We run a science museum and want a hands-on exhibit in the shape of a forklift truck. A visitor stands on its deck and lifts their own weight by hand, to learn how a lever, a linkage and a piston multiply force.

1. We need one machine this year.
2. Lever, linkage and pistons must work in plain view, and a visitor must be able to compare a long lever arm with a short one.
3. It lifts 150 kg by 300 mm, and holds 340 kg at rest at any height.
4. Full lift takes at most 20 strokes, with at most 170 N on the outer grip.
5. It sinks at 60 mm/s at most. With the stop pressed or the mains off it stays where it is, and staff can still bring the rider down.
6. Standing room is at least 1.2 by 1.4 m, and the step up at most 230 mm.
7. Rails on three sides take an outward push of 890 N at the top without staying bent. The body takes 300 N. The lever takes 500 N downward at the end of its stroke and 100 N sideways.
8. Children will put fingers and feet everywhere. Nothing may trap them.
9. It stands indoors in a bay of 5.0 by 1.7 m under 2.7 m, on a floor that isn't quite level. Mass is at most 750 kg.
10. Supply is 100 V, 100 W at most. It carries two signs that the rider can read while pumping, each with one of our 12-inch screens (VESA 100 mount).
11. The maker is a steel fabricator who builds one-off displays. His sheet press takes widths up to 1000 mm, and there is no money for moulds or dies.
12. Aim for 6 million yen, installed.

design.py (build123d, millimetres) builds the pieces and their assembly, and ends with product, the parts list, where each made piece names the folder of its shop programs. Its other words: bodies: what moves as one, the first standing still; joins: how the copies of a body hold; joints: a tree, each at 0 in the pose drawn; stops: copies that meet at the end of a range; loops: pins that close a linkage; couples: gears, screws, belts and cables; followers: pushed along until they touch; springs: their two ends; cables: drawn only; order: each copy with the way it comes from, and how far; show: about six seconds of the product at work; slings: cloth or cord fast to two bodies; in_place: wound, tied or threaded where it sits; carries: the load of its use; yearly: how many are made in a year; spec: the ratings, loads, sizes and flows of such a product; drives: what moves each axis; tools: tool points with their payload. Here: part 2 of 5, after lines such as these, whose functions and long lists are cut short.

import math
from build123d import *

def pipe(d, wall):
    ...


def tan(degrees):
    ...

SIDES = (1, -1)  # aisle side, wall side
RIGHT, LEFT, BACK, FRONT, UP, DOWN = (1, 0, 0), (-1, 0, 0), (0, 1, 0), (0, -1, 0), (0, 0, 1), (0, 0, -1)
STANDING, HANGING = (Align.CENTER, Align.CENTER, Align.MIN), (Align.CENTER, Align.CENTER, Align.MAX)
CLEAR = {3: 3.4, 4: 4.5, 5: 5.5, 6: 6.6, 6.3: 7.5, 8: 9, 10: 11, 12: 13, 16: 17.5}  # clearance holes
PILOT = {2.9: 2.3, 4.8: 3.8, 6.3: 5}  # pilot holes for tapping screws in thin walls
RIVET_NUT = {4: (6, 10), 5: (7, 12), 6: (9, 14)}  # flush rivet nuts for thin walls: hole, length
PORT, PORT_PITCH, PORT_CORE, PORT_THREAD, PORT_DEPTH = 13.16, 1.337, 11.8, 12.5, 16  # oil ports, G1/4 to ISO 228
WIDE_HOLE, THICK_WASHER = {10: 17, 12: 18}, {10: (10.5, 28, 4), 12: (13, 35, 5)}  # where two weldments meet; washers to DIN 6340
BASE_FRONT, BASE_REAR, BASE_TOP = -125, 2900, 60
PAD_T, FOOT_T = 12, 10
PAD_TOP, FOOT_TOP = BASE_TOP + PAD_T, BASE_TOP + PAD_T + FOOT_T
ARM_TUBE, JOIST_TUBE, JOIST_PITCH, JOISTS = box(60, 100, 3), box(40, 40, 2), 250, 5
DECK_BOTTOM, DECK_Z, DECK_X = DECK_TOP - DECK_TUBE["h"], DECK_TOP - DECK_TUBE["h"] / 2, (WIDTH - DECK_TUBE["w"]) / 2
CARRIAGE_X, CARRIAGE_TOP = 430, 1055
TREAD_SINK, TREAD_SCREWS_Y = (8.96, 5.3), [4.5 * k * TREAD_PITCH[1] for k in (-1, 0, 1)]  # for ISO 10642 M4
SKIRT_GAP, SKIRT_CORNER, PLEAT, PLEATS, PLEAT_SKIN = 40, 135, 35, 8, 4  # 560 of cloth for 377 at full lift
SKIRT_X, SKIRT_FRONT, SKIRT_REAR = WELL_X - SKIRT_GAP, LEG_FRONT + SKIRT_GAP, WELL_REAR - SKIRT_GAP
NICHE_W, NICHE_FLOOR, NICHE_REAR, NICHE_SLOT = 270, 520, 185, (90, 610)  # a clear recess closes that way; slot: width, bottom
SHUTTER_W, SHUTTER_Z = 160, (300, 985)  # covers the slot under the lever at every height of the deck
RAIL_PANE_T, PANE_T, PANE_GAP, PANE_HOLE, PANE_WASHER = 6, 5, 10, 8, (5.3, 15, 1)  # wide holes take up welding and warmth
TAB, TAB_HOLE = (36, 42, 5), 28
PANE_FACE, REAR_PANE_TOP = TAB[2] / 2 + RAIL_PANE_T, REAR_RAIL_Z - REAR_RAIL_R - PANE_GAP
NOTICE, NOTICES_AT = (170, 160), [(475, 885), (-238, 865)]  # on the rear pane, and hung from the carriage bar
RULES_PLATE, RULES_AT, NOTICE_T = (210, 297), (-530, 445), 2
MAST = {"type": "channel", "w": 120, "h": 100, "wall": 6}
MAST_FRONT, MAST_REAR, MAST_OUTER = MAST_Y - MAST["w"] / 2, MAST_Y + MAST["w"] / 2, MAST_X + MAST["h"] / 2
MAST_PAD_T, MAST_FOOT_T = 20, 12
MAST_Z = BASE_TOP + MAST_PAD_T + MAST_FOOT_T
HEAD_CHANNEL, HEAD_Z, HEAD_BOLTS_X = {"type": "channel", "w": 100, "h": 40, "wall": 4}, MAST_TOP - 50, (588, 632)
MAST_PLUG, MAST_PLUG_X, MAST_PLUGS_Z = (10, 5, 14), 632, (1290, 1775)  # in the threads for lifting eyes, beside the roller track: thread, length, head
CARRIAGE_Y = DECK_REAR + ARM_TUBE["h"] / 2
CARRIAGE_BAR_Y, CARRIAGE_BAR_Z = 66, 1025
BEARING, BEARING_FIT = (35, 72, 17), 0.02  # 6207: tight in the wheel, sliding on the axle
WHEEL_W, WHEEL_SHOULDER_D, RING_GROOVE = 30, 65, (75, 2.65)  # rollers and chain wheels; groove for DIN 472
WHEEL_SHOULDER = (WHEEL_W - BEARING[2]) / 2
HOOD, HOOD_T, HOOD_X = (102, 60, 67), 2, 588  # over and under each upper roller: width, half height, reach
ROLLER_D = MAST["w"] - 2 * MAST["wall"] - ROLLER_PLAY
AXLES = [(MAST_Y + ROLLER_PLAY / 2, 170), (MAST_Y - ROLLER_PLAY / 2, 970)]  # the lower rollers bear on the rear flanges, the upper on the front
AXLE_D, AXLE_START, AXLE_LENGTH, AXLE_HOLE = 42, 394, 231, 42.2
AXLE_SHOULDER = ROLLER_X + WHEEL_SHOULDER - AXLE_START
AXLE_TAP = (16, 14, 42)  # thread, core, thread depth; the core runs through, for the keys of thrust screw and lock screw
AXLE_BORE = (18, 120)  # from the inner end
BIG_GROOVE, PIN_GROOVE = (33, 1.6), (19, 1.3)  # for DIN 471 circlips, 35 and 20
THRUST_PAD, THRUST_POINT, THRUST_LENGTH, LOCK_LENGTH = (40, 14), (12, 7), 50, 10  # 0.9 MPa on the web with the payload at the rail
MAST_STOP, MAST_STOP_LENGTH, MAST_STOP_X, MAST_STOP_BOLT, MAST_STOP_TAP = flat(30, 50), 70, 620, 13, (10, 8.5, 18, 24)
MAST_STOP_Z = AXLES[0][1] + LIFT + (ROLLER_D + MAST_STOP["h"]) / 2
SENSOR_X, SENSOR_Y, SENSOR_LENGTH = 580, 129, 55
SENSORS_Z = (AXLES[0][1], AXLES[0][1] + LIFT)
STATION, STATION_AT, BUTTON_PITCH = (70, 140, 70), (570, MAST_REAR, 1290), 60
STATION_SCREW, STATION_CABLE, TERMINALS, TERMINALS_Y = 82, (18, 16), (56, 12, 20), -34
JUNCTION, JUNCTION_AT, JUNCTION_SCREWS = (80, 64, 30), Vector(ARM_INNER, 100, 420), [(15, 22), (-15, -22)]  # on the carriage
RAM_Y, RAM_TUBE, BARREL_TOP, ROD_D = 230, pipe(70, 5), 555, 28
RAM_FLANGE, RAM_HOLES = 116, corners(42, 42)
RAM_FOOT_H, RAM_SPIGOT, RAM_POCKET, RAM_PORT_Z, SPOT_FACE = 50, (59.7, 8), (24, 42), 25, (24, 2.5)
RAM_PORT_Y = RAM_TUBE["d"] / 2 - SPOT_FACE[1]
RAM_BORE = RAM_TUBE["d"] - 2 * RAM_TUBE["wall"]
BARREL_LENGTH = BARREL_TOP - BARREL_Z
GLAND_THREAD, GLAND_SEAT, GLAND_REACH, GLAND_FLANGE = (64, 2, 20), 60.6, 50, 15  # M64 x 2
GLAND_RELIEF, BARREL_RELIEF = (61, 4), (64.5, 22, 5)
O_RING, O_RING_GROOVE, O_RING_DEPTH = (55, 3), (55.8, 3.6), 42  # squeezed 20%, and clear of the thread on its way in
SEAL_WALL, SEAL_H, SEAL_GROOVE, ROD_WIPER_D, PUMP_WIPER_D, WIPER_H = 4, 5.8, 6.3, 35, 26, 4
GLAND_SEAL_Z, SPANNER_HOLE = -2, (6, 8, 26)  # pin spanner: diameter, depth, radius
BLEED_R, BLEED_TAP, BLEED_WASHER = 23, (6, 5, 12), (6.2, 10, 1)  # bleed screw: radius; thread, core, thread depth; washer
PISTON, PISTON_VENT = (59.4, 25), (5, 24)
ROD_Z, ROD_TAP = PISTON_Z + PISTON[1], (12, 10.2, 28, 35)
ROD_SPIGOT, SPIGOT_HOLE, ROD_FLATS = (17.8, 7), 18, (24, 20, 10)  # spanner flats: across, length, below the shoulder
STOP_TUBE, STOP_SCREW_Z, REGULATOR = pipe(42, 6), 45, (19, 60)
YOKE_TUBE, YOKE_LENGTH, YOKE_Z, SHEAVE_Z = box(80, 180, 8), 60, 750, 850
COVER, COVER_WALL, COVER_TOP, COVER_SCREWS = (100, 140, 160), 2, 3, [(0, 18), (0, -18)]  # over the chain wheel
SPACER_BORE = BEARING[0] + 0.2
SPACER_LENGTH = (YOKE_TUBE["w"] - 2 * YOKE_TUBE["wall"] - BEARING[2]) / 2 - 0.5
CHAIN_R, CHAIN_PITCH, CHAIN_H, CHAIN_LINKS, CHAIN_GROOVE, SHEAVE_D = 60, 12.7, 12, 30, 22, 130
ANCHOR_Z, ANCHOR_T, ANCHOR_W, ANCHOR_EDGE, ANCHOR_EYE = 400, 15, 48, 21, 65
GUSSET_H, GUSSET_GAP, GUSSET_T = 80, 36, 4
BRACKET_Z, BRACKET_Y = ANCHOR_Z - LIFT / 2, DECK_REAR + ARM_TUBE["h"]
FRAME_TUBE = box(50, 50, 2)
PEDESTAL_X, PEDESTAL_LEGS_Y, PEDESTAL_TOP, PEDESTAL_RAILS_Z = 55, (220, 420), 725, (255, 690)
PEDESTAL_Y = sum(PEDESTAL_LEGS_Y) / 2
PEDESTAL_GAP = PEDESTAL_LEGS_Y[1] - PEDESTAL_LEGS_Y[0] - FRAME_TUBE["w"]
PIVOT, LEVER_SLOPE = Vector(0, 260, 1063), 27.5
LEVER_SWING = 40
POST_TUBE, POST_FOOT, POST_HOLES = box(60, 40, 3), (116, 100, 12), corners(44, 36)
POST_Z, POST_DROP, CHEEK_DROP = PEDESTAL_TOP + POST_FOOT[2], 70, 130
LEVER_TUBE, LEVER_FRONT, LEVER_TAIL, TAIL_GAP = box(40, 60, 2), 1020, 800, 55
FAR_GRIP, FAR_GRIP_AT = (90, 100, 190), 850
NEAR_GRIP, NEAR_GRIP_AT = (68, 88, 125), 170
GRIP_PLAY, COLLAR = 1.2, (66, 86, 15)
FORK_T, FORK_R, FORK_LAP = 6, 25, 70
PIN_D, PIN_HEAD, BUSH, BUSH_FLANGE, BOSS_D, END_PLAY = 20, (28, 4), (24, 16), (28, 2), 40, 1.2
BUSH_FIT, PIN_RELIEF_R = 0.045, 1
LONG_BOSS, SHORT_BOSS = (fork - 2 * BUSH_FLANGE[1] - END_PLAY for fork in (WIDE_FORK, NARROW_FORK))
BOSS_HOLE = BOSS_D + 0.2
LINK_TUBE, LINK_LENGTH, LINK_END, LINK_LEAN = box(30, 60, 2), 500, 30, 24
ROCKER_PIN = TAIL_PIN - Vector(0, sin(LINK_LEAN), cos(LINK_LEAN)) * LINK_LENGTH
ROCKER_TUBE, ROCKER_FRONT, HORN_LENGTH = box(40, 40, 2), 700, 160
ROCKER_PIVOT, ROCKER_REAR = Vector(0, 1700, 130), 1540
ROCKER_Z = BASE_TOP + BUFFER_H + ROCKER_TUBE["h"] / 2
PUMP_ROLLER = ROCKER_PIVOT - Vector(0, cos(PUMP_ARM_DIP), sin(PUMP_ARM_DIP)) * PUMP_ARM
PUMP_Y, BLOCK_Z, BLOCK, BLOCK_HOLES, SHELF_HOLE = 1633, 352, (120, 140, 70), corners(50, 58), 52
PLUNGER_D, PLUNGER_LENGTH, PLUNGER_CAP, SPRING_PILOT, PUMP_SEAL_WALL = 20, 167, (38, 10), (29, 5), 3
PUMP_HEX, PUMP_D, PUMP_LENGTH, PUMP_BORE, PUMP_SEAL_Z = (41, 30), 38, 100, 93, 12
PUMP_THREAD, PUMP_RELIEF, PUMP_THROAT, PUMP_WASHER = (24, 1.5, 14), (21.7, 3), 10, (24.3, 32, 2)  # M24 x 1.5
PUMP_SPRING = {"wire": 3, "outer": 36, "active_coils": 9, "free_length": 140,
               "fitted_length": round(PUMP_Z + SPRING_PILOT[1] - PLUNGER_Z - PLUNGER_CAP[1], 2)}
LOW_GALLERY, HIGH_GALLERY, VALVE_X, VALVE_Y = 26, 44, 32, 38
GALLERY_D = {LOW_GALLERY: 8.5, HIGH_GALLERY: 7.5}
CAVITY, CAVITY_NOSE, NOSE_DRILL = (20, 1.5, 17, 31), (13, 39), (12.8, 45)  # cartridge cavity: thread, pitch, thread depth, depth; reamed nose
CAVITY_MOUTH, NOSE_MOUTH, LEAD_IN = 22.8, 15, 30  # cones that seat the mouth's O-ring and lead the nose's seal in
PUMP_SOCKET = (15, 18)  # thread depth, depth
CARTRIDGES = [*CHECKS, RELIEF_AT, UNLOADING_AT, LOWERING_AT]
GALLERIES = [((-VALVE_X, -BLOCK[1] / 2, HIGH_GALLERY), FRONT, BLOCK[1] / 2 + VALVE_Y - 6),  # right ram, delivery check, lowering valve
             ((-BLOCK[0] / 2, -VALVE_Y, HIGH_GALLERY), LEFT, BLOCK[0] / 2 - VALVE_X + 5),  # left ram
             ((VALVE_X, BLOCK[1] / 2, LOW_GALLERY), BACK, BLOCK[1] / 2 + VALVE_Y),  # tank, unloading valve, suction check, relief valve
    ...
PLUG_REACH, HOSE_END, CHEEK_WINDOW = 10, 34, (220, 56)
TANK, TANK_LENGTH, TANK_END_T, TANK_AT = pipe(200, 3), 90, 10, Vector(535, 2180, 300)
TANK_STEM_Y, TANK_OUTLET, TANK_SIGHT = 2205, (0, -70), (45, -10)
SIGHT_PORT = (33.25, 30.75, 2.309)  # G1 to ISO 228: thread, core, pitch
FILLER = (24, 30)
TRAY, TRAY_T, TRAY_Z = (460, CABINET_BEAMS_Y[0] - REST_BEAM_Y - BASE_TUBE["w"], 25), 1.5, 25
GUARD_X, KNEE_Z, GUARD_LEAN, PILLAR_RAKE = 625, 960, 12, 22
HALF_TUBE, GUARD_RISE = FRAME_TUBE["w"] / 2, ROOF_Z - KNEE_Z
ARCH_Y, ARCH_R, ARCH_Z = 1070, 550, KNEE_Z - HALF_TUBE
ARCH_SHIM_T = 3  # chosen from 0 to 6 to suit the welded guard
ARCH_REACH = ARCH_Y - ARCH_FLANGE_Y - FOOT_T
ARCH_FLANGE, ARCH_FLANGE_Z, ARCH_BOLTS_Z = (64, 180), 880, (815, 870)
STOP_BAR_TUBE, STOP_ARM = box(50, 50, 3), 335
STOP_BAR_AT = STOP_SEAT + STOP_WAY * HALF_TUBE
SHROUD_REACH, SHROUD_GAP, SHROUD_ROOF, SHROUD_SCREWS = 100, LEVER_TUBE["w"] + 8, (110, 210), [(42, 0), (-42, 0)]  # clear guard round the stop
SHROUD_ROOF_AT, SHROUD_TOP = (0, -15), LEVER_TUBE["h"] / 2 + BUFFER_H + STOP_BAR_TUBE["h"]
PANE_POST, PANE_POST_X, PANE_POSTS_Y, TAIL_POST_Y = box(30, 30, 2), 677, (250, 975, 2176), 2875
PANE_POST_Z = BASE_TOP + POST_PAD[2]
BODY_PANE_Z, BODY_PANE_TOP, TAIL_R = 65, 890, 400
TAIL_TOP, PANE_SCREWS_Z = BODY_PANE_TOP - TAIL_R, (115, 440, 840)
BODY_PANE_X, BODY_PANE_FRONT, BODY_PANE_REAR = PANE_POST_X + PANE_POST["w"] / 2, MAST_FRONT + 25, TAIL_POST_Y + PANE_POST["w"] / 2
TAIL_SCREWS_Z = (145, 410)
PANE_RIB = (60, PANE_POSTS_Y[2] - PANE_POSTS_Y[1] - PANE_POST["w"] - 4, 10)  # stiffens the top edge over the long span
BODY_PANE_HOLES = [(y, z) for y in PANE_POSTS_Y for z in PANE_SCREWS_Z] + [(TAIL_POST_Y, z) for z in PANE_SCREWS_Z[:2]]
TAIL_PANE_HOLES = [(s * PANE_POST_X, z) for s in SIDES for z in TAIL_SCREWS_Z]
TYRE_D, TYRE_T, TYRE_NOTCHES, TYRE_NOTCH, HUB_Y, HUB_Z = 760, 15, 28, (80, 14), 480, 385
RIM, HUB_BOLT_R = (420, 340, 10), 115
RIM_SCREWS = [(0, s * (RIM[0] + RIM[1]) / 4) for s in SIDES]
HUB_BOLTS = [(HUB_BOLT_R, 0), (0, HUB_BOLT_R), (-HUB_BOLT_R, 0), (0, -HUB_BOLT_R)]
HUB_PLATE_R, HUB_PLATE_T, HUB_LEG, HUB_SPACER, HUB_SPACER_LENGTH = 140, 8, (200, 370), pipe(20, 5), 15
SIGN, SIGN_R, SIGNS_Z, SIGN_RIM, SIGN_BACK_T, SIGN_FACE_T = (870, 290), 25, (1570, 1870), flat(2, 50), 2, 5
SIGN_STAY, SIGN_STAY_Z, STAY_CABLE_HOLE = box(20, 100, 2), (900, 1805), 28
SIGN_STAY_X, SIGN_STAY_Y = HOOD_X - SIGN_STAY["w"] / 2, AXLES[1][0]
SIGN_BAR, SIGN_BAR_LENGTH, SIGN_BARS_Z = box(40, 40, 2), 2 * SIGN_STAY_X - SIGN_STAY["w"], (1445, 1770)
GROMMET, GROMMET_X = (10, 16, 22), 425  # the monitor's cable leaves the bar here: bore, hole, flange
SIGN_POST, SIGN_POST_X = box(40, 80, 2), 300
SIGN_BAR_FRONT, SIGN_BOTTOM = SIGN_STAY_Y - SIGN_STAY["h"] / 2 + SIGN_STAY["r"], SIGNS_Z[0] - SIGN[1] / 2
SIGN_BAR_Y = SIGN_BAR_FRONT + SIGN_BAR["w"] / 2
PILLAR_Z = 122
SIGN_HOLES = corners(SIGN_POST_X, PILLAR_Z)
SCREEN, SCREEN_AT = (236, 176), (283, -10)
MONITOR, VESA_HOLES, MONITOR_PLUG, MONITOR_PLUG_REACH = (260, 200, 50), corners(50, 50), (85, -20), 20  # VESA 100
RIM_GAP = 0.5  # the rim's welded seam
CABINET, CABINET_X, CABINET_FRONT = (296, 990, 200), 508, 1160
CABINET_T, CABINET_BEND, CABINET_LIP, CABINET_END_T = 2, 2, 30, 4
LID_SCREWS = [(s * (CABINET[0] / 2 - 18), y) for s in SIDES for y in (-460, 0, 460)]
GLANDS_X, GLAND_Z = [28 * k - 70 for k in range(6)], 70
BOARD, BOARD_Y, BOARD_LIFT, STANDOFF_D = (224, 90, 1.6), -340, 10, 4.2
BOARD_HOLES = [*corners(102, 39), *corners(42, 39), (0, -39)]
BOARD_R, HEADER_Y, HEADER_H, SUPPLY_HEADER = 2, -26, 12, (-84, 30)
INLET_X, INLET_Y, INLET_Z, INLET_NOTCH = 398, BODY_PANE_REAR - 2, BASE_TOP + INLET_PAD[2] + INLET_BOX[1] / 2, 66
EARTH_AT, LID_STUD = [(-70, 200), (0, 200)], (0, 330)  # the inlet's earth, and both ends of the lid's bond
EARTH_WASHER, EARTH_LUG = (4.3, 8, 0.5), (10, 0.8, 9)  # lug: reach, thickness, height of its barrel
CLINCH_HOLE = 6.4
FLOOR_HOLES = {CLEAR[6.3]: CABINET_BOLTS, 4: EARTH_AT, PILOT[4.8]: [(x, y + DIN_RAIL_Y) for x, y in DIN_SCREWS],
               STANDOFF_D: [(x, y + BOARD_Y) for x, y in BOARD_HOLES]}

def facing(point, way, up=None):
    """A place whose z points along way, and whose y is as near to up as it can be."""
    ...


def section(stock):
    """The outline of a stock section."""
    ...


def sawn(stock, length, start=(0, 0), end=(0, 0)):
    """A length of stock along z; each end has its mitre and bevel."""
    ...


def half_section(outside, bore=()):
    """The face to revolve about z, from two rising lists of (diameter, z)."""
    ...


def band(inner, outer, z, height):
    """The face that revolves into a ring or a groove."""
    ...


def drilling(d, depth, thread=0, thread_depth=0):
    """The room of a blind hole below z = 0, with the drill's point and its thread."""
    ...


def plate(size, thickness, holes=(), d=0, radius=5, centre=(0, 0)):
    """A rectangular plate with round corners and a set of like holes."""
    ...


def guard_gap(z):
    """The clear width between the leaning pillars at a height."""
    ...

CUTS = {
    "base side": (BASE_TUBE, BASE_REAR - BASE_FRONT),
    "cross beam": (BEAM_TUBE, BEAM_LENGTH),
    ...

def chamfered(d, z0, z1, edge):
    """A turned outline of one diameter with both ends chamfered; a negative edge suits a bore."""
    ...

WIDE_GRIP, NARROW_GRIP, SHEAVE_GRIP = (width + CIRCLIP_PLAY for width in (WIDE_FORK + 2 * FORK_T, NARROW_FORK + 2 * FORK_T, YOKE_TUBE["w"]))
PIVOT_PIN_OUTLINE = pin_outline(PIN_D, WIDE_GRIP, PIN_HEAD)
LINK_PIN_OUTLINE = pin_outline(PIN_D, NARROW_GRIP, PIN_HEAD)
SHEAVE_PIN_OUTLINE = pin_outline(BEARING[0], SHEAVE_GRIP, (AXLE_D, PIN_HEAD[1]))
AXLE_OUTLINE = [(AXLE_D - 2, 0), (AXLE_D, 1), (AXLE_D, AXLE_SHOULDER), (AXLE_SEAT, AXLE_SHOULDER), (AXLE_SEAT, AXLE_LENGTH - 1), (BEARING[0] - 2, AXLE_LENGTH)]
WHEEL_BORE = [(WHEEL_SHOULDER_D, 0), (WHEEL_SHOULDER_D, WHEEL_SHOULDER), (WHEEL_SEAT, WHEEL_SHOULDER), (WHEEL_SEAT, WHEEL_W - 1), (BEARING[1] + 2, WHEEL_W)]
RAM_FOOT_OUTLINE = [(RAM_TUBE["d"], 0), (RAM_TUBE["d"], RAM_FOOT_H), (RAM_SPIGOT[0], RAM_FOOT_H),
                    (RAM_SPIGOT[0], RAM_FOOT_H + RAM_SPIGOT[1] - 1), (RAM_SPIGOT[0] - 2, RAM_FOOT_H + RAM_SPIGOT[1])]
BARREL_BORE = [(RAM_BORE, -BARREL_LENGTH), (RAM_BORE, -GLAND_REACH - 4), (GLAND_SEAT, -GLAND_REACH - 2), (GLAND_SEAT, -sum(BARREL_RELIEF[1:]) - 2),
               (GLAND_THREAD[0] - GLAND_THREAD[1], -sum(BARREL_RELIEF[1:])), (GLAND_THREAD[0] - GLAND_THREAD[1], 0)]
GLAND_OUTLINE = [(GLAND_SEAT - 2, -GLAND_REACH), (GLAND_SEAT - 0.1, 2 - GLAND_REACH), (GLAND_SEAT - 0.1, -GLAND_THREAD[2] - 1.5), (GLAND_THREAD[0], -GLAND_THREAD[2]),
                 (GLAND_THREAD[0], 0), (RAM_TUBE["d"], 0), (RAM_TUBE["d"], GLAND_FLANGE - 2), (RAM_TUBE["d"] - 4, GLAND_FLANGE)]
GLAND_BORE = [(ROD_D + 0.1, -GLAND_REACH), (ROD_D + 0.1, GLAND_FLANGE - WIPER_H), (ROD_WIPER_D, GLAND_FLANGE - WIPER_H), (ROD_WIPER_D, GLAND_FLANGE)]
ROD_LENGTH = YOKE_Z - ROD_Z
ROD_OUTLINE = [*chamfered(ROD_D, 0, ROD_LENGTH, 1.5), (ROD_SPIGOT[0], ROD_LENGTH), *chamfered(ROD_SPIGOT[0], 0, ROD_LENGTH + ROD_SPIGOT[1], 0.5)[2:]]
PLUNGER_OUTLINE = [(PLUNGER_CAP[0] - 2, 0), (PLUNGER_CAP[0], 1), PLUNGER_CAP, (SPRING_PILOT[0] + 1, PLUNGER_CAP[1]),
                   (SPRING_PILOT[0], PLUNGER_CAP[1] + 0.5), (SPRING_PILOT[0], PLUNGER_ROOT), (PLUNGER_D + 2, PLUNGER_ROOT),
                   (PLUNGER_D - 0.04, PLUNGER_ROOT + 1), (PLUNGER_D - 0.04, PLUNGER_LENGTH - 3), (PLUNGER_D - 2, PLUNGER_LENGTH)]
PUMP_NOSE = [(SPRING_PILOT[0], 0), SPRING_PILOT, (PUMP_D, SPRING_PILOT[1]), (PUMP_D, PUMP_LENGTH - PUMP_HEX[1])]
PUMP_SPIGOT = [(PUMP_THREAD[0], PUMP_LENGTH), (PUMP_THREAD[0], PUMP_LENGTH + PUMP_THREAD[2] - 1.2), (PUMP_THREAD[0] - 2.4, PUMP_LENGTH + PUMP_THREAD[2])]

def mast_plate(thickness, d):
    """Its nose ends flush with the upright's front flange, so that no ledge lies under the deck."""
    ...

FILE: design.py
def strip(x, y, thickness):
    """A plain plate between two limits each way."""
    return plate((x[1] - x[0], y[1] - y[0]), thickness, radius=2, centre=(sum(x) / 2, sum(y) / 2))


def make_niche_cheek():
    return strip((-TAB[2] / 2, NICHE_REAR), (NICHE_FLOOR - RAIL_PANE_T, REAR_PANE_TOP), RAIL_PANE_T)


def make_niche_floor():
    return strip((-NICHE_W / 2, NICHE_W / 2), (-TAB[2] / 2, NICHE_REAR - RAIL_PANE_T), RAIL_PANE_T)


def make_niche_back():
    width, bottom = NICHE_SLOT
    with BuildPart() as part:
        add(strip((-NICHE_W / 2, NICHE_W / 2), (NICHE_FLOOR - RAIL_PANE_T, REAR_PANE_TOP), RAIL_PANE_T))
        with BuildSketch():
            with Locations((0, REAR_PANE_TOP)):
                SlotOverall(2 * (REAR_PANE_TOP - bottom), width, rotation=90)
        extrude(amount=RAIL_PANE_T, mode=Mode.SUBTRACT)
    return part.part


def make_slot_shutter():
    return strip((-SHUTTER_W / 2, SHUTTER_W / 2), SHUTTER_Z, RAIL_PANE_T)


def make_notice_holder():
    """The notice's middle is at the origin."""
    return strip((-NOTICE[0] / 2, NOTICE[0] / 2), (-NOTICE[1] / 2, CARRIAGE_BAR_Z + HALF_TUBE - FRAME_TUBE["r"] - NOTICES_AT[1][1]), PANE_T)


def make_notice():
    return plate(NOTICE, NOTICE_T)


def make_rules_plate():
    return plate(RULES_PLATE, NOTICE_T)


# ---------------------------------------------------------------- mast and carriage


def mast_upright(side):
    """The back of the web lies on y = 0, and the rear flange toward +x on the aisle side."""

    def rear(x, z):
        return facing((side * MAST["w"] / 2, MAST_OUTER - x, z - MAST_Z), (side, 0, 0))

    depth = 2 * MAST["wall"]
    with BuildPart() as part:
        add(sawn(*CUTS["mast upright"]))
        with Locations(*[rear(x, HEAD_Z) for x in HEAD_BOLTS_X], *[rear(GUARD_X, z) for z in ARCH_BOLTS_Z],
                       *[rear(MAST_STOP_X, MAST_STOP_Z + s * MAST_STOP_BOLT) for s in SIDES]):
            Hole(CLEAR[10] / 2, depth)
        with Locations(*[facing((-side * MAST["w"] / 2, MAST_OUTER - MAST_PLUG_X, z - MAST_Z), (-side, 0, 0)) for z in MAST_PLUGS_Z]):
            Hole(MAST_PLUG[0] / 2, depth)
        if side > 0:
            with Locations(*[rear(SENSOR_X, STATION_AT[2] + s * STATION_SCREW) for s in SIDES]):
                Hole(5 / 2, depth)
        else:
            with Locations(*[rear(SENSOR_X, z) for z in SENSORS_Z]):
                Hole(12 / 2, depth)
    return part.part


def make_right_upright():
    return mast_upright(1)


def make_left_upright():
    return mast_upright(-1)


def make_mast_foot():
    return mast_plate(MAST_FOOT_T, CLEAR[16])


def make_mast_head():
    with BuildPart() as part:
        add(sawn(*CUTS["mast head"]))
        with Locations(*[facing((0, 0, MAST_OUTER + s * x), FRONT) for s in SIDES for x in HEAD_BOLTS_X]):
            Hole(CLEAR[10] / 2)
    return part.part


def make_mast_stop():
    """The lower roller runs against it at the top of the lift, out of the rider's reach."""
    thread, core, thread_depth, depth = MAST_STOP_TAP
    with BuildPart() as part:
        add(sawn(*CUTS["mast stop"]))
        with Locations(*[(0, s * MAST_STOP_BOLT, MAST_STOP_LENGTH) for s in SIDES]):
            add(drilling(core, depth, thread, thread_depth), mode=Mode.SUBTRACT)
    return part.part


def make_carriage_upright():
    with BuildPart() as part:
        add(sawn(*CUTS["carriage upright"]))
        with Locations(*[facing((0, y - CARRIAGE_Y, z - DECK_BOTTOM), RIGHT) for y, z in AXLES]):
            Hole(AXLE_HOLE / 2)
        with Locations(facing(JUNCTION_AT - Vector(CARRIAGE_X, CARRIAGE_Y, DECK_BOTTOM), LEFT)), Locations(*JUNCTION_SCREWS):
            Hole(3 / 2, 2 * ARM_TUBE["wall"])
    return part.part


def make_roller_hood():
    """Keeps fingers out of the nip between roller and channel, on the way up and on the way down."""
    width, half, reach = HOOD
    with BuildPart() as part:
        with BuildSketch(Plane.YZ):
            with Locations((0, reach)):
                RectangleRounded(2 * half, 2 * reach, 2 * HOOD_T)
                RectangleRounded(2 * (half - HOOD_T), 2 * (reach - HOOD_T), HOOD_T, mode=Mode.SUBTRACT)
        extrude(amount=width / 2, both=True)
        split(bisect_by=Plane.XY.offset(reach), keep=Keep.BOTTOM)
        Hole(AXLE_HOLE / 2)
    return part.part


def make_carriage_bar():
    return sawn(*CUTS["carriage bar"])


def make_chain_bracket():
    reach = RAM_Y - CHAIN_R - BRACKET_Y
    return plate((ANCHOR_W, reach + ANCHOR_EDGE), ANCHOR_T, [(0, reach)], CLEAR[12], radius=2, centre=(0, (reach + ANCHOR_EDGE) / 2))


def make_bracket_gusset():
    reach = RAM_Y - CHAIN_R - BRACKET_Y + ANCHOR_EDGE - 5
    with BuildPart() as part:
        with BuildSketch():
            Polygon((0, 0), (reach, 0), (reach, 8), (8, GUSSET_H), (0, GUSSET_H), align=None)
        extrude(amount=GUSSET_T)
    return part.part


def make_axle():
    thread, core, thread_depth = AXLE_TAP
    with BuildPart() as part:
        revolve(half_section(AXLE_OUTLINE), Axis.Z)
        revolve(band(BIG_GROOVE[0], AXLE_D, AXLE_SHOULDER + BEARING[2], BIG_GROOVE[1]), Axis.Z, mode=Mode.SUBTRACT)
        with Locations((0, 0, AXLE_LENGTH)):
            Hole(core / 2)
            Hole(thread / 2, thread_depth)
        with Locations(facing((0, 0, 0), DOWN)):
            add(drilling(*AXLE_BORE), mode=Mode.SUBTRACT)
    return part.part


def bearing_wheel(d):
    with BuildPart() as part:
        revolve(half_section(chamfered(d, 0, WHEEL_W, 1), WHEEL_BORE), Axis.Z)
        revolve(band(WHEEL_SHOULDER_D, RING_GROOVE[0], WHEEL_SHOULDER + BEARING[2], RING_GROOVE[1]), Axis.Z, mode=Mode.SUBTRACT)
    return part.part


def make_mast_roller():
    return bearing_wheel(ROLLER_D)


# ---------------------------------------------------------------- rams


def make_ram_flange():
    return plate((RAM_FLANGE, RAM_FLANGE), FOOT_T, RAM_HOLES, CLEAR[10])


def make_ram_foot():
    with BuildPart() as part:
        revolve(half_section(RAM_FOOT_OUTLINE), Axis.Z)
        with Locations((0, 0, RAM_FOOT_H + RAM_SPIGOT[1])):
            add(drilling(*RAM_POCKET), mode=Mode.SUBTRACT)
        with Locations(facing((0, RAM_PORT_Y, RAM_PORT_Z), BACK)):
            Cylinder(SPOT_FACE[0] / 2, 2 * SPOT_FACE[1], align=STANDING, mode=Mode.SUBTRACT)
            add(drilling(PORT_CORE, RAM_PORT_Y - 5, PORT, PORT_THREAD), mode=Mode.SUBTRACT)
    return part.part


def make_ram_barrel():
    """Its mouth is at the origin."""
    relief, thread_depth, relief_w = BARREL_RELIEF
    with BuildPart() as part:
        revolve(half_section([(RAM_TUBE["d"], -BARREL_LENGTH), (RAM_TUBE["d"], 0)], BARREL_BORE), Axis.Z)
        Hole(GLAND_THREAD[0] / 2, thread_depth)
        revolve(band(RAM_BORE, relief, -thread_depth - relief_w, relief_w), Axis.Z, mode=Mode.SUBTRACT)
    return part.part


def make_anchor_lug():
    with BuildPart() as part:
        with BuildSketch() as outline:
            Rectangle(ANCHOR_W, CHAIN_R + ANCHOR_EDGE, align=(Align.CENTER, Align.MIN))
            fillet(outline.vertices().group_by(Axis.Y)[-1], 15)
            Circle(RAM_TUBE["d"] / 2, mode=Mode.SUBTRACT)
        extrude(amount=ANCHOR_T)
        with Locations((0, CHAIN_R)):
            Hole(CLEAR[12] / 2)
    return part.part


def make_ram_gland():
    with BuildPart() as part:
        revolve(half_section(GLAND_OUTLINE, GLAND_BORE), Axis.Z)
        revolve(band(GLAND_RELIEF[0], RAM_TUBE["d"], -GLAND_RELIEF[1], GLAND_RELIEF[1]), Axis.Z, mode=Mode.SUBTRACT)
        revolve(band(O_RING_GROOVE[0], RAM_TUBE["d"], -O_RING_DEPTH - O_RING_GROOVE[1] / 2, O_RING_GROOVE[1]), Axis.Z, mode=Mode.SUBTRACT)
        revolve(band(ROD_D, ROD_D + 2 * SEAL_WALL, GLAND_SEAL_Z, SEAL_GROOVE), Axis.Z, mode=Mode.SUBTRACT)
        with Locations(*[(s * SPANNER_HOLE[2], 0, GLAND_FLANGE) for s in SIDES]):
            add(drilling(*SPANNER_HOLE[:2]), mode=Mode.SUBTRACT)
        with Locations((0, BLEED_R, GLAND_FLANGE)):
            Hole(BLEED_TAP[1] / 2)
            Hole(BLEED_TAP[0] / 2, BLEED_TAP[2])
    return part.part


def make_ram_rod():
    """Its spigot centres the yoke. It is free to turn, so the chain lines the wheel up."""
    thread, core, thread_depth, depth = ROD_TAP
    across, length, below = ROD_FLATS
    with BuildPart() as part:
        revolve(half_section(ROD_OUTLINE), Axis.Z)
        with Locations(facing((0, 0, 0), DOWN), Pos(0, 0, ROD_LENGTH + ROD_SPIGOT[1])):
            add(drilling(core, depth, thread, thread_depth), mode=Mode.SUBTRACT)
        with Locations(*[facing((0, s * across / 2, ROD_LENGTH - below - length / 2), (0, s, 0)) for s in SIDES]):
            Box(ROD_D, length, ROD_D, align=STANDING, mode=Mode.SUBTRACT)
    return part.part


def make_guide_piston():
    """Oil passes through its vents, so the rod's section does the lifting."""
    with BuildPart() as part:
        revolve(half_section(chamfered(PISTON[0], 0, PISTON[1], 1)), Axis.Z)
        Hole(CLEAR[12] / 2)
        with PolarLocations(PISTON_VENT[1], 2):
            Hole(PISTON_VENT[0] / 2)
    return part.part


def make_stop_tube():
    with BuildPart() as part:
        add(sawn(*CUTS["stop tube"]))
        with Locations(facing((STOP_TUBE["d"] / 2, 0, STOP_SCREW_Z), RIGHT)):
            Hole(6 / 2, 2 * STOP_TUBE["wall"])
    return part.part


def make_yoke():
    with BuildPart() as part:
        add(sawn(*CUTS["yoke"]))
        with Locations(facing((0, SHEAVE_Z - YOKE_Z - YOKE_TUBE["h"] / 2, YOKE_LENGTH / 2), RIGHT)):
            Hole(BEARING[0] / 2 + 0.1)
        with Locations(facing((0, -YOKE_TUBE["h"] / 2, YOKE_LENGTH / 2), FRONT)):
            Hole(SPIGOT_HOLE / 2, 2 * YOKE_TUBE["wall"])
        with Locations(facing((0, YOKE_TUBE["h"] / 2, YOKE_LENGTH / 2), BACK)):
            Hole(CLEAR[12] / 2, 2 * YOKE_TUBE["wall"])  # for the key of the yoke's bolt
            with Locations(*COVER_SCREWS):
                Hole(5 / 2, 2 * YOKE_TUBE["wall"])
    return part.part


def make_chain_cover():
    """Drops over the yoke, whose top is at the origin."""
    width, length, depth = COVER
    with BuildPart() as part:
        with BuildSketch(Plane.XY.offset(-depth)):
            RectangleRounded(width, length, 8)
        extrude(amount=depth + COVER_TOP)
        fillet(part.edges().group_by(Axis.Z)[-1], COVER_WALL)
        with BuildSketch():
            RectangleRounded(width - 2 * COVER_WALL, length - 2 * COVER_WALL, 8 - COVER_WALL)
        extrude(amount=-depth, mode=Mode.SUBTRACT)
        with Locations(*COVER_SCREWS):
            Hole(CLEAR[5] / 2)
    return part.part


def make_chain_wheel():
    with BuildPart() as part:
        add(bearing_wheel(SHEAVE_D))
        revolve(band(2 * CHAIN_R - CHAIN_H, SHEAVE_D + 2, (WHEEL_W - CHAIN_GROOVE) / 2, CHAIN_GROOVE), Axis.Z, mode=Mode.SUBTRACT)
    return part.part


def headed_pin(outline, grip, groove):
    with BuildPart() as part:
        revolve(half_section(outline), Axis.Z)
        revolve(band(groove[0], 2 * groove[0], grip, groove[1]), Axis.Z, mode=Mode.SUBTRACT)
    return part.part


def make_yoke_pin():
    return headed_pin(SHEAVE_PIN_OUTLINE, SHEAVE_GRIP, BIG_GROOVE)


def make_yoke_spacer():
    with BuildPart() as part:
        revolve(band(SPACER_BORE, AXLE_D, 0, SPACER_LENGTH), Axis.Z)
    return part.part


# ---------------------------------------------------------------- lever, link and rocker


def make_pedestal_leg():
    return sawn(*CUTS["pedestal leg"])


def make_pedestal_rail():
    return sawn(*CUTS["pedestal rail"])


def make_pedestal_tie():
    return sawn(*CUTS["pedestal tie"])


def make_pedestal_top():
    size = (2 * (PEDESTAL_X + HALF_TUBE), PEDESTAL_GAP + 4 * HALF_TUBE)
    return plate(size, FOOT_T, POST_HOLES, 8, radius=4, centre=(0, PEDESTAL_Y - PIVOT.Y))


def make_fulcrum_foot():
    return plate(POST_FOOT, POST_FOOT[2], POST_HOLES, CLEAR[8])


def make_fulcrum_post():
    return sawn(*CUTS["fulcrum post"])


def fork_plate(outline, pins):
    """A plate with a round eye at each pin."""
    with BuildPart() as part:
        with BuildSketch():
            Polygon(*outline, align=None)
            with Locations(*pins):
                Circle(FORK_R)
        extrude(amount=FORK_T)
        with Locations(*pins):
            Hole(PIN_D / 2)
    return part.part


def make_fulcrum_cheek():
    half = POST_TUBE["h"] / 2 - POST_TUBE["r"]
    return fork_plate([(-half, -CHEEK_DROP), (half, -CHEEK_DROP), (FORK_R, -POST_DROP), (FORK_R, 0), (-FORK_R, 0), (-FORK_R, -POST_DROP)], [(0, 0)])


def make_tail_fork():
    root, half = -TAIL_GAP - FORK_LAP, LEVER_TUBE["h"] / 2 - 10
    return fork_plate([(root, -half), (0, -FORK_R), (0, FORK_R), (root, half)], [(0, 0)])


def make_rocker_horn():
    front, foot = ROCKER_FRONT + 5 - ROCKER_PIN.Y, ROCKER_Z - 12 - ROCKER_PIN.Z
    return fork_plate([(front, foot), (front + HORN_LENGTH, foot), (front + HORN_LENGTH - 15, FORK_R), (0, FORK_R), (-FORK_R, 0)], [(0, 0)])

def make_rocker_fork():
    root, level = ROCKER_REAR - FORK_LAP - ROCKER_PIVOT.Y, ROCKER_Z - ROCKER_PIVOT.Z
    _, y, z = PUMP_ROLLER - ROCKER_PIVOT
    eye = BOSS_D / 2 + 10
    with BuildPart() as part:
        with BuildSketch():
            Polygon((root, level - 14), (y, z - FORK_R), (0, -eye), (0, eye), (y, z + FORK_R), (root, level + 14), align=None)
            Circle(eye)
        extrude(amount=FORK_T)
        Hole(BOSS_HOLE / 2)
        with Locations((y, z)):
            Hole(PIN_D / 2)
    return part.part


def make_lever():
    with BuildPart() as part:
        add(sawn(*CUTS["lever"]))
        with Locations(facing((0, 0, LEVER_FRONT), RIGHT)):
            Hole(BOSS_HOLE / 2)
    return part.part


def make_balance_weight():
    return sawn(*CUTS["balance weight"])


def make_link():
    with BuildPart() as part:
        add(sawn(*CUTS["link"]))
        with Locations(*[facing((0, 0, z), RIGHT) for z in (LINK_END, LINK_END + LINK_LENGTH)]):
            Hole(BOSS_HOLE / 2)
    return part.part


def make_rocker():
    return sawn(*CUTS["rocker"])


def bushed_sleeve(length):
    with BuildPart() as part:
        revolve(half_section(chamfered(BOSS_D, -length / 2, length / 2, 0.5), chamfered(BUSH[0], -length / 2, length / 2, -0.5)), Axis.Z)
    return part.part


def make_pivot_boss():
    return bushed_sleeve(LONG_BOSS)


def make_link_boss():
    return bushed_sleeve(SHORT_BOSS)


def make_pump_roller():
    return bushed_sleeve(SHORT_BOSS)


def ground_pin(outline, grip):
    """A round relief under the head clears the grinding wheel."""
    with BuildPart() as part:
        add(headed_pin(outline, grip, PIN_GROOVE))
        with Locations((0, 0, PIN_RELIEF_R)):
            Torus(outline[3][0] / 2, PIN_RELIEF_R, mode=Mode.SUBTRACT)
    return part.part


def make_pivot_pin():
    return ground_pin(PIVOT_PIN_OUTLINE, WIDE_GRIP)


def make_link_pin():
    return ground_pin(LINK_PIN_OUTLINE, NARROW_GRIP)


def lever_seat():
    """The opening of what slides onto the lever and bears on its top."""
    with BuildSketch() as sketch:
        with Locations((0, -GRIP_PLAY / 2)):
            RectangleRounded(LEVER_TUBE["w"] + GRIP_PLAY, LEVER_TUBE["h"] + GRIP_PLAY, LEVER_TUBE["r"])
    return sketch.sketch


def grip_body(size, edge):
    with BuildPart() as part:
        with BuildSketch():
            RectangleRounded(size[0], size[1], 16)
        extrude(amount=size[2])
        fillet(part.edges().filter_by(Plane.XY), edge)
    return part.part


def make_far_grip():
    depth = LEVER_FRONT - FAR_GRIP_AT
    with BuildPart() as part:
        add(grip_body(FAR_GRIP, 10))
        extrude(lever_seat(), amount=depth, mode=Mode.SUBTRACT)
    return part.part


def make_near_grip():
    """Two crush ribs take up its play on the lever."""
    with BuildPart() as part:
        add(grip_body(NEAR_GRIP, 3))
        with BuildSketch():
            add(lever_seat())
            with Locations(*[(s * LEVER_TUBE["w"] / 4, -LEVER_TUBE["h"] / 2 - GRIP_PLAY) for s in SIDES]):
                Circle(GRIP_PLAY, mode=Mode.SUBTRACT)
        extrude(amount=NEAR_GRIP[2], mode=Mode.SUBTRACT)
    return part.part


def make_collar():
    with BuildPart() as part:
        add(plate(COLLAR, COLLAR[2], radius=14))
        extrude(lever_seat(), amount=COLLAR[2], mode=Mode.SUBTRACT)
        with Locations(facing((0, -COLLAR[1] / 2, COLLAR[2] / 2), FRONT)):
            Hole(6 / 2, COLLAR[1] / 2)
    return part.part


# ---------------------------------------------------------------- pump and tank


def make_pump_cheek():
    """The rocker's pivot is at the origin."""
    front, rear = PUMP_Y - BLOCK[1] / 2 - ROCKER_PIVOT.Y + 5, FORK_R + 10
    foot, top = BASE_TOP - ROCKER_PIVOT.Z, BLOCK_Z - FOOT_T - ROCKER_PIVOT.Z
    with BuildPart() as part:
        with BuildSketch():
            Polygon((front, foot), (rear, foot), (rear, rear), (front + BLOCK[1] - 10, top), (front, top), align=None)
            with Locations((PUMP_Y - ROCKER_PIVOT.Y, (foot + top) / 2 - 10)):
                SlotOverall(*CHEEK_WINDOW, rotation=90, mode=Mode.SUBTRACT)
            Circle(PIN_D / 2, mode=Mode.SUBTRACT)
        extrude(amount=FORK_T)
    return part.part


def make_pump_shelf():
    with BuildPart() as part:
        add(plate((BLOCK[0] + 10, BLOCK[1] + 6), FOOT_T, BLOCK_HOLES, 8))
        Hole(SHELF_HOLE / 2)
    return part.part


def cartridge_cavity():
    """The room of a screw-in valve below z = 0: seal seat, thread, chamber, lead-in and reamed nose."""
    thread, pitch, thread_depth, depth = CAVITY
    nose, nose_depth = CAVITY_NOSE
    seat, lead = (CAVITY_MOUTH - thread) / 2 / tan(LEAD_IN), (NOSE_MOUTH - nose) / 2 / tan(LEAD_IN)
    with BuildPart() as part:
        revolve(half_section([(nose, -nose_depth), (nose, -depth - lead), (NOSE_MOUTH, -depth), (thread - pitch, -depth), (thread - pitch, -thread_depth),
                              (thread, -thread_depth), (thread, -seat), (CAVITY_MOUTH, 0)]), Axis.Z)
        add(drilling(*NOSE_DRILL))
    return part.part


def make_valve_block():
    cavity = cartridge_cavity()
    with BuildPart() as part:
        Box(*BLOCK, align=STANDING)
        with Locations(*BLOCK_HOLES):
            Hole(CLEAR[8] / 2)
        with Locations(facing((0, 0, 0), DOWN)):
            add(drilling(PUMP_THREAD[0] - PUMP_THREAD[1], PUMP_SOCKET[1], PUMP_THREAD[0], PUMP_SOCKET[0]), mode=Mode.SUBTRACT)
            add(drilling(CLEAR[8], HIGH_GALLERY + 4), mode=Mode.SUBTRACT)
        with Locations(*[(x, y, BLOCK[2]) for x, y in CARTRIDGES]):
            add(cavity, mode=Mode.SUBTRACT)
        for mouth, way, depth in GALLERIES:
            with Locations(facing(mouth, way)):
                add(drilling(PORT_CORE, PORT_DEPTH, PORT, PORT_THREAD), mode=Mode.SUBTRACT)
                add(drilling(GALLERY_D[mouth[2]], depth), mode=Mode.SUBTRACT)
    return part.part


def make_pump_barrel():
    """Its mouth is at the origin and looks down."""
    with BuildPart() as part:
        revolve(half_section(PUMP_NOSE), Axis.Z)
        with BuildSketch(Plane.XY.offset(PUMP_LENGTH)):
            RegularPolygon(PUMP_HEX[0] / 2, 6, major_radius=False)
        extrude(amount=-PUMP_HEX[1])
        revolve(half_section(PUMP_SPIGOT), Axis.Z)
        revolve(band(PUMP_RELIEF[0], PUMP_D, PUMP_LENGTH, PUMP_RELIEF[1]), Axis.Z, mode=Mode.SUBTRACT)
        with Locations(facing((0, 0, 0), DOWN)):
            add(drilling(PLUNGER_D - 0.3, PUMP_BORE + 2, PLUNGER_D, PUMP_BORE), mode=Mode.SUBTRACT)
        Hole(PUMP_THROAT / 2)
        Hole(PUMP_WIPER_D / 2, WIPER_H)
        revolve(band(PUMP_THROAT, PLUNGER_D + 2 * PUMP_SEAL_WALL, PUMP_SEAL_Z, SEAL_GROOVE), Axis.Z, mode=Mode.SUBTRACT)
    return part.part


def make_plunger():
    with BuildPart() as part:
        revolve(half_section(PLUNGER_OUTLINE), Axis.Z)
    return part.part


def coil(spring):
    with BuildPart() as part:
        extrude(section(pipe(spring["outer"], spring["wire"])), amount=spring["fitted_length"])
    return part.part


def make_pump_spring():
    return coil(PUMP_SPRING)


def make_drip_tray():
    """A trough under the pump and its hoses; two cross beams close its ends."""
    width, length, height = TRAY
    with BuildPart() as part:
        with BuildSketch(Plane.XZ):
            with Locations((0, height)):
                RectangleRounded(width, 2 * height, 2 * TRAY_T)
                RectangleRounded(width - 2 * TRAY_T, 2 * (height - TRAY_T), TRAY_T, mode=Mode.SUBTRACT)
        extrude(amount=length / 2, both=True)
        split(bisect_by=Plane.XY.offset(height), keep=Keep.BOTTOM)
    return part.part


def make_tank_shell():
    with BuildPart() as part:
        add(sawn(*CUTS["tank shell"]))
        with Locations(facing((0, TANK["d"] / 2, TANK_LENGTH / 2), BACK)):
            Hole(PORT_CORE / 2, 2 * TANK["wall"])
    return part.part


def tank_end(port, d):
    with BuildPart() as part:
        Cylinder(TANK["d"] / 2, TANK_END_T, align=STANDING)
        with Locations(port):
            Hole(d / 2)
    return part.part


def make_tank_front():
    return tank_end(TANK_SIGHT, SIGHT_PORT[0])


def make_tank_back():
    return tank_end(TANK_OUTLET, PORT)


def make_tank_stem():
    return sawn(*CUTS["tank stem"])


def make_filler_neck():
    with BuildPart() as part:
        Cylinder(FILLER[0] / 2, FILLER[1], align=HANGING)
        Hole(PORT_CORE / 2)
        Hole(PORT / 2, PORT_THREAD)
    return part.part


# ---------------------------------------------------------------- overhead guard, body panes and wheel


def make_arch():
    """From its foot up, and forward to the mast."""
    height = ARCH_Z - FOOT_TOP
    with BuildPart() as part:
        with BuildLine(Plane.YZ) as path:
            FilletPolyline((0, 0), (0, height), (-ARCH_REACH, height), radius=ARCH_R)
        sweep(section(FRAME_TUBE), path.line)
    return part.part


def arch_plate(thickness):
    return plate(ARCH_FLANGE, thickness, [(0, z - ARCH_FLANGE_Z) for z in ARCH_BOLTS_Z], WIDE_HOLE[10])


def make_arch_flange():
    return arch_plate(FOOT_T)


def make_arch_shim():
    return arch_plate(ARCH_SHIM_T)


def make_rear_post():
    return sawn(*CUTS["rear post"])


def make_front_pillar():
    return sawn(*CUTS["front pillar"])


def make_rear_pillar():
    return sawn(*CUTS["rear pillar"])


def make_stop_bar():
    with BuildPart() as part:
        add(sawn(*CUTS["stop bar"]))
        with Locations(facing((0, -HALF_TUBE, guard_gap(STOP_BAR_AT.Z) / 2), FRONT)):
            Hole(RIVET_NUT[6][0] / 2, 2 * STOP_BAR_TUBE["wall"])
        with Locations(*[facing((0, HALF_TUBE, guard_gap(STOP_BAR_AT.Z) / 2 + x), BACK) for x, _ in SHROUD_SCREWS]):
            Hole(5 / 2, 2 * STOP_BAR_TUBE["wall"])
    return part.part


def make_shroud_cheek():
    """Flanks the lever's tail over its whole swing. Its edges are arcs about the pivot, so the lever doesn't shear across them."""
    far = 2 * STOP_ARM
    with BuildPart() as part:
        with BuildSketch():
            Circle(STOP_ARM + SHROUD_REACH)
            Circle(STOP_ARM - SHROUD_REACH, mode=Mode.SUBTRACT)
            Polygon((0, 0), (far, -far * tan(LEVER_SWING)), (far, SHROUD_TOP), (0, SHROUD_TOP), align=None, mode=Mode.INTERSECT)
            with Locations((STOP_ARM, SHROUD_TOP)):
                RectangleRounded(STOP_BAR_TUBE["w"] + 2, 2 * STOP_BAR_TUBE["h"] + 2, 4, mode=Mode.SUBTRACT)
        extrude(amount=RAIL_PANE_T)
    return part.part


def make_shroud_roof():
    return plate(SHROUD_ROOF, PANE_T, SHROUD_SCREWS, PANE_HOLE, centre=SHROUD_ROOF_AT)


def make_back_bar():
    return sawn(*CUTS["back bar"])


def make_knee_bar():
    return sawn(*CUTS["knee bar"])


def make_roof_rail():
    return sawn(*CUTS["roof rail"])


def make_roof_slat():
    return sawn(*CUTS["roof slat"])


def make_pane_post():
    with BuildPart() as part:
        add(sawn(*CUTS["pane post"]))
        with Locations(*[facing((PANE_POST["w"] / 2, 0, z - PANE_POST_Z), RIGHT) for z in PANE_SCREWS_Z]):
            Hole(PILOT[4.8] / 2, 2 * PANE_POST["wall"])
    return part.part


def make_tail_post():
    """Its holes lie evenly about its middle, so it serves the other side upside down."""
    with BuildPart() as part:
        add(sawn(*CUTS["tail post"]))
        with Locations(*[facing((PANE_POST["w"] / 2, 0, z - PANE_POST_Z), RIGHT) for z in PANE_SCREWS_Z[:2]],
                       *[facing((0, PANE_POST["h"] / 2, z - PANE_POST_Z), BACK) for z in TAIL_SCREWS_Z]):
            Hole(PILOT[4.8] / 2, 2 * PANE_POST["wall"])
    return part.part


def make_body_pane():
    with BuildPart() as part:
        with BuildSketch() as outline:
            with Locations((BODY_PANE_FRONT, BODY_PANE_Z)):
                Rectangle(BODY_PANE_REAR - BODY_PANE_FRONT, BODY_PANE_TOP - BODY_PANE_Z, align=Align.MIN)
            fillet(outline.vertices().sort_by_distance((BODY_PANE_REAR, BODY_PANE_TOP, 0))[0], TAIL_R)
            with Locations(*BODY_PANE_HOLES):
                Circle(PANE_HOLE / 2, mode=Mode.SUBTRACT)
        extrude(amount=PANE_T)
    return part.part


def make_pane_rib():
    return plate(PANE_RIB, PANE_RIB[2], radius=2)


def make_tail_pane():
    with BuildPart() as part:
        add(plate((2 * BODY_PANE_X, TAIL_TOP - BODY_PANE_Z), PANE_T, TAIL_PANE_HOLES, PANE_HOLE, centre=(0, (TAIL_TOP + BODY_PANE_Z) / 2)))
        with BuildSketch():
            with Locations((-INLET_X, INLET_Z - INLET_NOTCH / 2)):
                RectangleRounded(INLET_NOTCH, 2 * INLET_NOTCH, 8)
        extrude(amount=PANE_T, mode=Mode.SUBTRACT)
    return part.part


def make_hub_plate():
    with BuildPart() as part:
        with BuildSketch():
            Circle(HUB_PLATE_R)
            Rectangle(*HUB_LEG, align=(Align.CENTER, Align.MAX))
            Circle(2 * HUB_BOLT_R - HUB_PLATE_R, mode=Mode.SUBTRACT)
        extrude(amount=HUB_PLATE_T)
        with Locations(*HUB_BOLTS):
            Hole(8 / 2)
    return part.part


def make_hub_spacer():
    return sawn(*CUTS["hub spacer"])


def make_mock_wheel():
    with BuildPart() as part:
        with BuildSketch():
            Circle(TYRE_D / 2)
            with PolarLocations(TYRE_D / 2, TYRE_NOTCHES):
                SlotOverall(*TYRE_NOTCH, mode=Mode.SUBTRACT)
        extrude(amount=TYRE_T)
        with Locations(*HUB_BOLTS):
            Hole(CLEAR[10] / 2)
        with Locations(*RIM_SCREWS):
            Hole(6 / 2)
    return part.part


def make_wheel_rim():
    with BuildPart() as part:
        Cylinder(RIM[0] / 2, RIM[2], align=STANDING)
        Hole(RIM[1] / 2)
        with Locations(*RIM_SCREWS):
            Hole(CLEAR[6] / 2)
    return part.part


# ---------------------------------------------------------------- signs and cabinet


def make_sign_stay():
    """The monitors' cables rise in it and turn into the bars."""
    with BuildPart() as part:
        add(sawn(*CUTS["sign stay"]))
        with Locations(facing((0, 0, AXLES[1][1] - SIGN_STAY_Z[0]), RIGHT)):
            Hole(AXLE_HOLE / 2)
        with Locations(*[facing((0, SIGN_BAR_Y - SIGN_STAY_Y, z - SIGN_STAY_Z[0]), RIGHT) for z in SIGN_BARS_Z]):
            Hole(STAY_CABLE_HOLE / 2)
    return part.part


def make_sign_bar():
    with BuildPart() as part:
        add(sawn(*CUTS["sign bar"]))
        with Locations(facing((-SIGN_BAR["w"] / 2, 0, SIGN_BAR_LENGTH / 2 + GROMMET_X), LEFT)):
            Hole(GROMMET[1] / 2, 2 * SIGN_BAR["wall"])
    return part.part


def make_sign_post():
    with BuildPart() as part:
        add(sawn(*CUTS["sign post"]))
        with Locations(*[facing((0, -SIGN_POST["h"] / 2, z + s * PILLAR_Z - SIGN_BOTTOM), FRONT) for z in SIGNS_Z for s in SIDES]):
            Hole(RIVET_NUT[5][0] / 2, 2 * SIGN_POST["wall"])
    return part.part


def make_sign_back():
    with BuildPart() as part:
        add(plate(SIGN, SIGN_BACK_T, SIGN_HOLES, CLEAR[5], SIGN_R))
        with Locations(SCREEN_AT):
            with Locations(*VESA_HOLES):
                Hole(CLEAR[4] / 2)
            with Locations(MONITOR_PLUG):
                Hole(10)
    return part.part


def make_sign_rim():
    wall = SIGN_RIM["w"]
    with BuildPart() as part:
        with BuildSketch():
            RectangleRounded(*SIGN, SIGN_R)
            RectangleRounded(SIGN[0] - 2 * wall, SIGN[1] - 2 * wall, SIGN_R - wall, mode=Mode.SUBTRACT)
            with Locations((0, -SIGN[1] / 2)):
                Rectangle(RIM_GAP, 4 * wall, mode=Mode.SUBTRACT)
        extrude(amount=SIGN_RIM["h"])
    return part.part


def make_sign_face():
    with BuildPart() as part:
        add(plate(SIGN, SIGN_FACE_T, SIGN_HOLES, CLEAR[6], SIGN_R))
        with BuildSketch():
            with Locations(SCREEN_AT):
                RectangleRounded(*SCREEN, 3)
        extrude(amount=SIGN_FACE_T, mode=Mode.SUBTRACT)
    return part.part


def make_cabinet():
    """A trough with a lip turned in along each side."""
    width, length, height = CABINET
    with BuildPart() as part:
        with BuildSketch(Plane.XZ):
            with Locations((0, height / 2)):
                RectangleRounded(width, height, CABINET_BEND + CABINET_T)
                RectangleRounded(width - 2 * CABINET_T, height - 2 * CABINET_T, CABINET_BEND, mode=Mode.SUBTRACT)
            with Locations((0, height)):
                Rectangle(width - 2 * CABINET_LIP, 4 * CABINET_T, mode=Mode.SUBTRACT)
        extrude(amount=length / 2, both=True)
        for d, spots in FLOOR_HOLES.items():
            with Locations(*spots):
                Hole(d / 2, 2 * CABINET_T)
        with Locations(*[(x, y, height) for x, y in LID_SCREWS]):
            Hole(CLINCH_HOLE / 2, 2 * CABINET_T)
    return part.part


def cabinet_end(glands):
    return plate((CABINET[0], CABINET[2]), CABINET_END_T, glands, 12, radius=CABINET_BEND + CABINET_T, centre=(0, CABINET[2] / 2))


def make_cabinet_back():
    return cabinet_end([(CABINET_X - INLET_X, INLET_Z - BASE_TOP)])


def make_gland_plate():
    return cabinet_end([(x, GLAND_Z) for x in GLANDS_X])


def make_cabinet_lid():
    with BuildPart() as part:
        add(plate((CABINET[0], CABINET[1] + 2 * CABINET_END_T), CABINET_T, LID_SCREWS, CLEAR[5]))
        with Locations(LID_STUD):
            Hole(4 / 2)
    return part.part


def make_control_board():
    return plate(BOARD, BOARD[2], BOARD_HOLES, 3.2, radius=BOARD_R)


# ---------------------------------------------------------------- bought parts

HEX_AF = {4: 7, 6: 10, 8: 13, 10: 16, 12: 18, 16: 24, 22: 25}


def hexagon(across, height, z=0):
    with BuildPart() as part:
        with BuildSketch(Plane.XY.offset(z)):
            RegularPolygon(across / 2, 6, major_radius=False)
        extrude(amount=height)
    return part.part


def ring(bore, outside, height):
    with BuildPart() as part:
        revolve(band(bore, outside, 0, height), Axis.Z)
    return part.part


def make_hex_bolt(d, length):
    with BuildPart() as part:
        add(hexagon(HEX_AF[d], {6: 4, 8: 5.3, 10: 6.4, 12: 7.5, 16: 10}[d]))
        Cylinder(d / 2, length, align=HANGING)
    return part.part


def make_button_screw(d, length):
    head, key = {3: (5.7, 2), 4: (7.6, 2.5), 5: (9.5, 3), 6: (10.5, 4), 8: (14, 5)}[d]
    with BuildPart() as part:
        revolve(half_section([(d, -length), (d, 0), (head, 0), (head, 0.1 * d), (0.8 * head, 0.35 * d), (0.5 * head, 0.55 * d)]), Axis.Z)
        add(hexagon(key, d, 0.15 * d), mode=Mode.SUBTRACT)
    return part.part


def make_tapping_screw(d, length):
    with BuildPart() as part:
        revolve(half_section([(0.2 * d, -length), (d, 0.8 * d - length), (d, 0), (1.9 * d, 0), (1.9 * d, 0.48 * d), (1.25 * d, 0.83 * d)]), Axis.Z)
        with Locations((0, 0, 0.83 * d)), PolarLocations(0, 2, angular_range=180):
            Box(0.9 * d, 0.2 * d, 0.8 * d, mode=Mode.SUBTRACT)
    return part.part


def make_clinch_nut():
    with BuildPart() as part:
        revolve(half_section([(CLINCH_HOLE, -0.9), (CLINCH_HOLE, 0), (8.7, 0), (8.7, 2)]), Axis.Z)
        Hole(5 / 2)
    return part.part


def make_earth_lug():
    reach, thickness, barrel = EARTH_LUG
    with BuildPart() as part:
        with BuildSketch():
            SlotCenterPoint((0, -reach / 2), (0, 0), EARTH_WASHER[1])
        extrude(amount=thickness)
        Hole(EARTH_WASHER[0] / 2)
        with Locations((0, -reach)):
            Cylinder(2, barrel, align=STANDING)
    return part.part


def make_cap_screw(d, length):
    head, key = {8: (13, 6), 12: (18, 10)}[d]
    with BuildPart() as part:
        revolve(half_section([(d, -length), (d, 0), (head, 0), (head, d)]), Axis.Z)
        add(hexagon(key, d, d / 2), mode=Mode.SUBTRACT)
    return part.part


def make_tread_screw():
    head = TREAD_SINK[0]
    with BuildPart() as part:
        revolve(half_section([(4, -12), (4, (4 - head) / 2), (head, 0)]), Axis.Z)
        add(hexagon(2.5, -1.5), mode=Mode.SUBTRACT)
    return part.part


def make_rivet_nut(d):
    """Flush with z = 0. The collar that setting raises behind the wall is left out"""
    hole, length = RIVET_NUT[d]
    with BuildPart() as part:
        revolve(band(d, hole, -length, length), Axis.Z)
    return part.part


def make_set_screw(length):
    with BuildPart() as part:
        Cylinder(3, length, align=HANGING)
        add(hexagon(3, -4), mode=Mode.SUBTRACT)
    return part.part


def make_nut(d, height):
    with BuildPart() as part:
        add(hexagon(HEX_AF[d], height))
        Hole(d / 2)
    return part.part


def make_circlip(bore, outside, thickness):
    with BuildPart() as part:
        add(ring(bore, outside, thickness))
        with Locations((0, outside / 2)):
            Box(bore / 8, outside / 2, 4 * thickness, mode=Mode.SUBTRACT)
    return part.part


def make_bush():
    """The flange lies above z = 0."""
    reach = BUSH_FLANGE[1] - BUSH[1]
    with BuildPart() as part:
        revolve(half_section([(BUSH[0] + BUSH_FIT, reach), (BUSH[0] + BUSH_FIT, 0), (BUSH_FLANGE[0], 0), BUSH_FLANGE]), Axis.Z)
        Hole(PIN_D / 2 + 0.01)
    return part.part


def make_thrust_screw():
    """The tip of its thrust point is at the origin."""
    point, neck = THRUST_POINT[0], THRUST_POINT[1] + 2
    with BuildPart() as part:
        revolve(half_section([(AXLE_TAP[0], -THRUST_LENGTH), (AXLE_TAP[0], -neck), (point, -neck), (point, 0)]), Axis.Z)
        add(hexagon(8, 10, -THRUST_LENGTH), mode=Mode.SUBTRACT)
    return part.part


def make_thrust_pad():
    """Its sliding face is at the origin."""
    with BuildPart() as part:
        revolve(half_section(chamfered(THRUST_PAD[0], -THRUST_PAD[1], 0, 2)), Axis.Z)
        with Locations(facing((0, 0, -THRUST_PAD[1]), DOWN)):
            Hole(THRUST_POINT[0] / 2 + 0.1, THRUST_POINT[1])
    return part.part


def make_lock_screw():
    """Its hexagon runs right through, and passes the thrust screw's smaller key."""
    with BuildPart() as part:
        Cylinder(AXLE_TAP[0] / 2, LOCK_LENGTH, align=HANGING)
        add(hexagon(10, -LOCK_LENGTH), mode=Mode.SUBTRACT)
    return part.part


def skirt_outline(inset=0):
    """The rear corners are cut off to pass the levelling feet."""
    half = [(SKIRT_X, SKIRT_FRONT), (SKIRT_X, SKIRT_REAR - SKIRT_CORNER), (SKIRT_X - SKIRT_CORNER, SKIRT_REAR)]
    with BuildSketch() as sketch:
        Polygon(*half, *[(-x, y) for x, y in reversed(half)], align=None)
        if inset:
            offset(amount=-inset, kind=Kind.INTERSECTION)
    return sketch.sketch
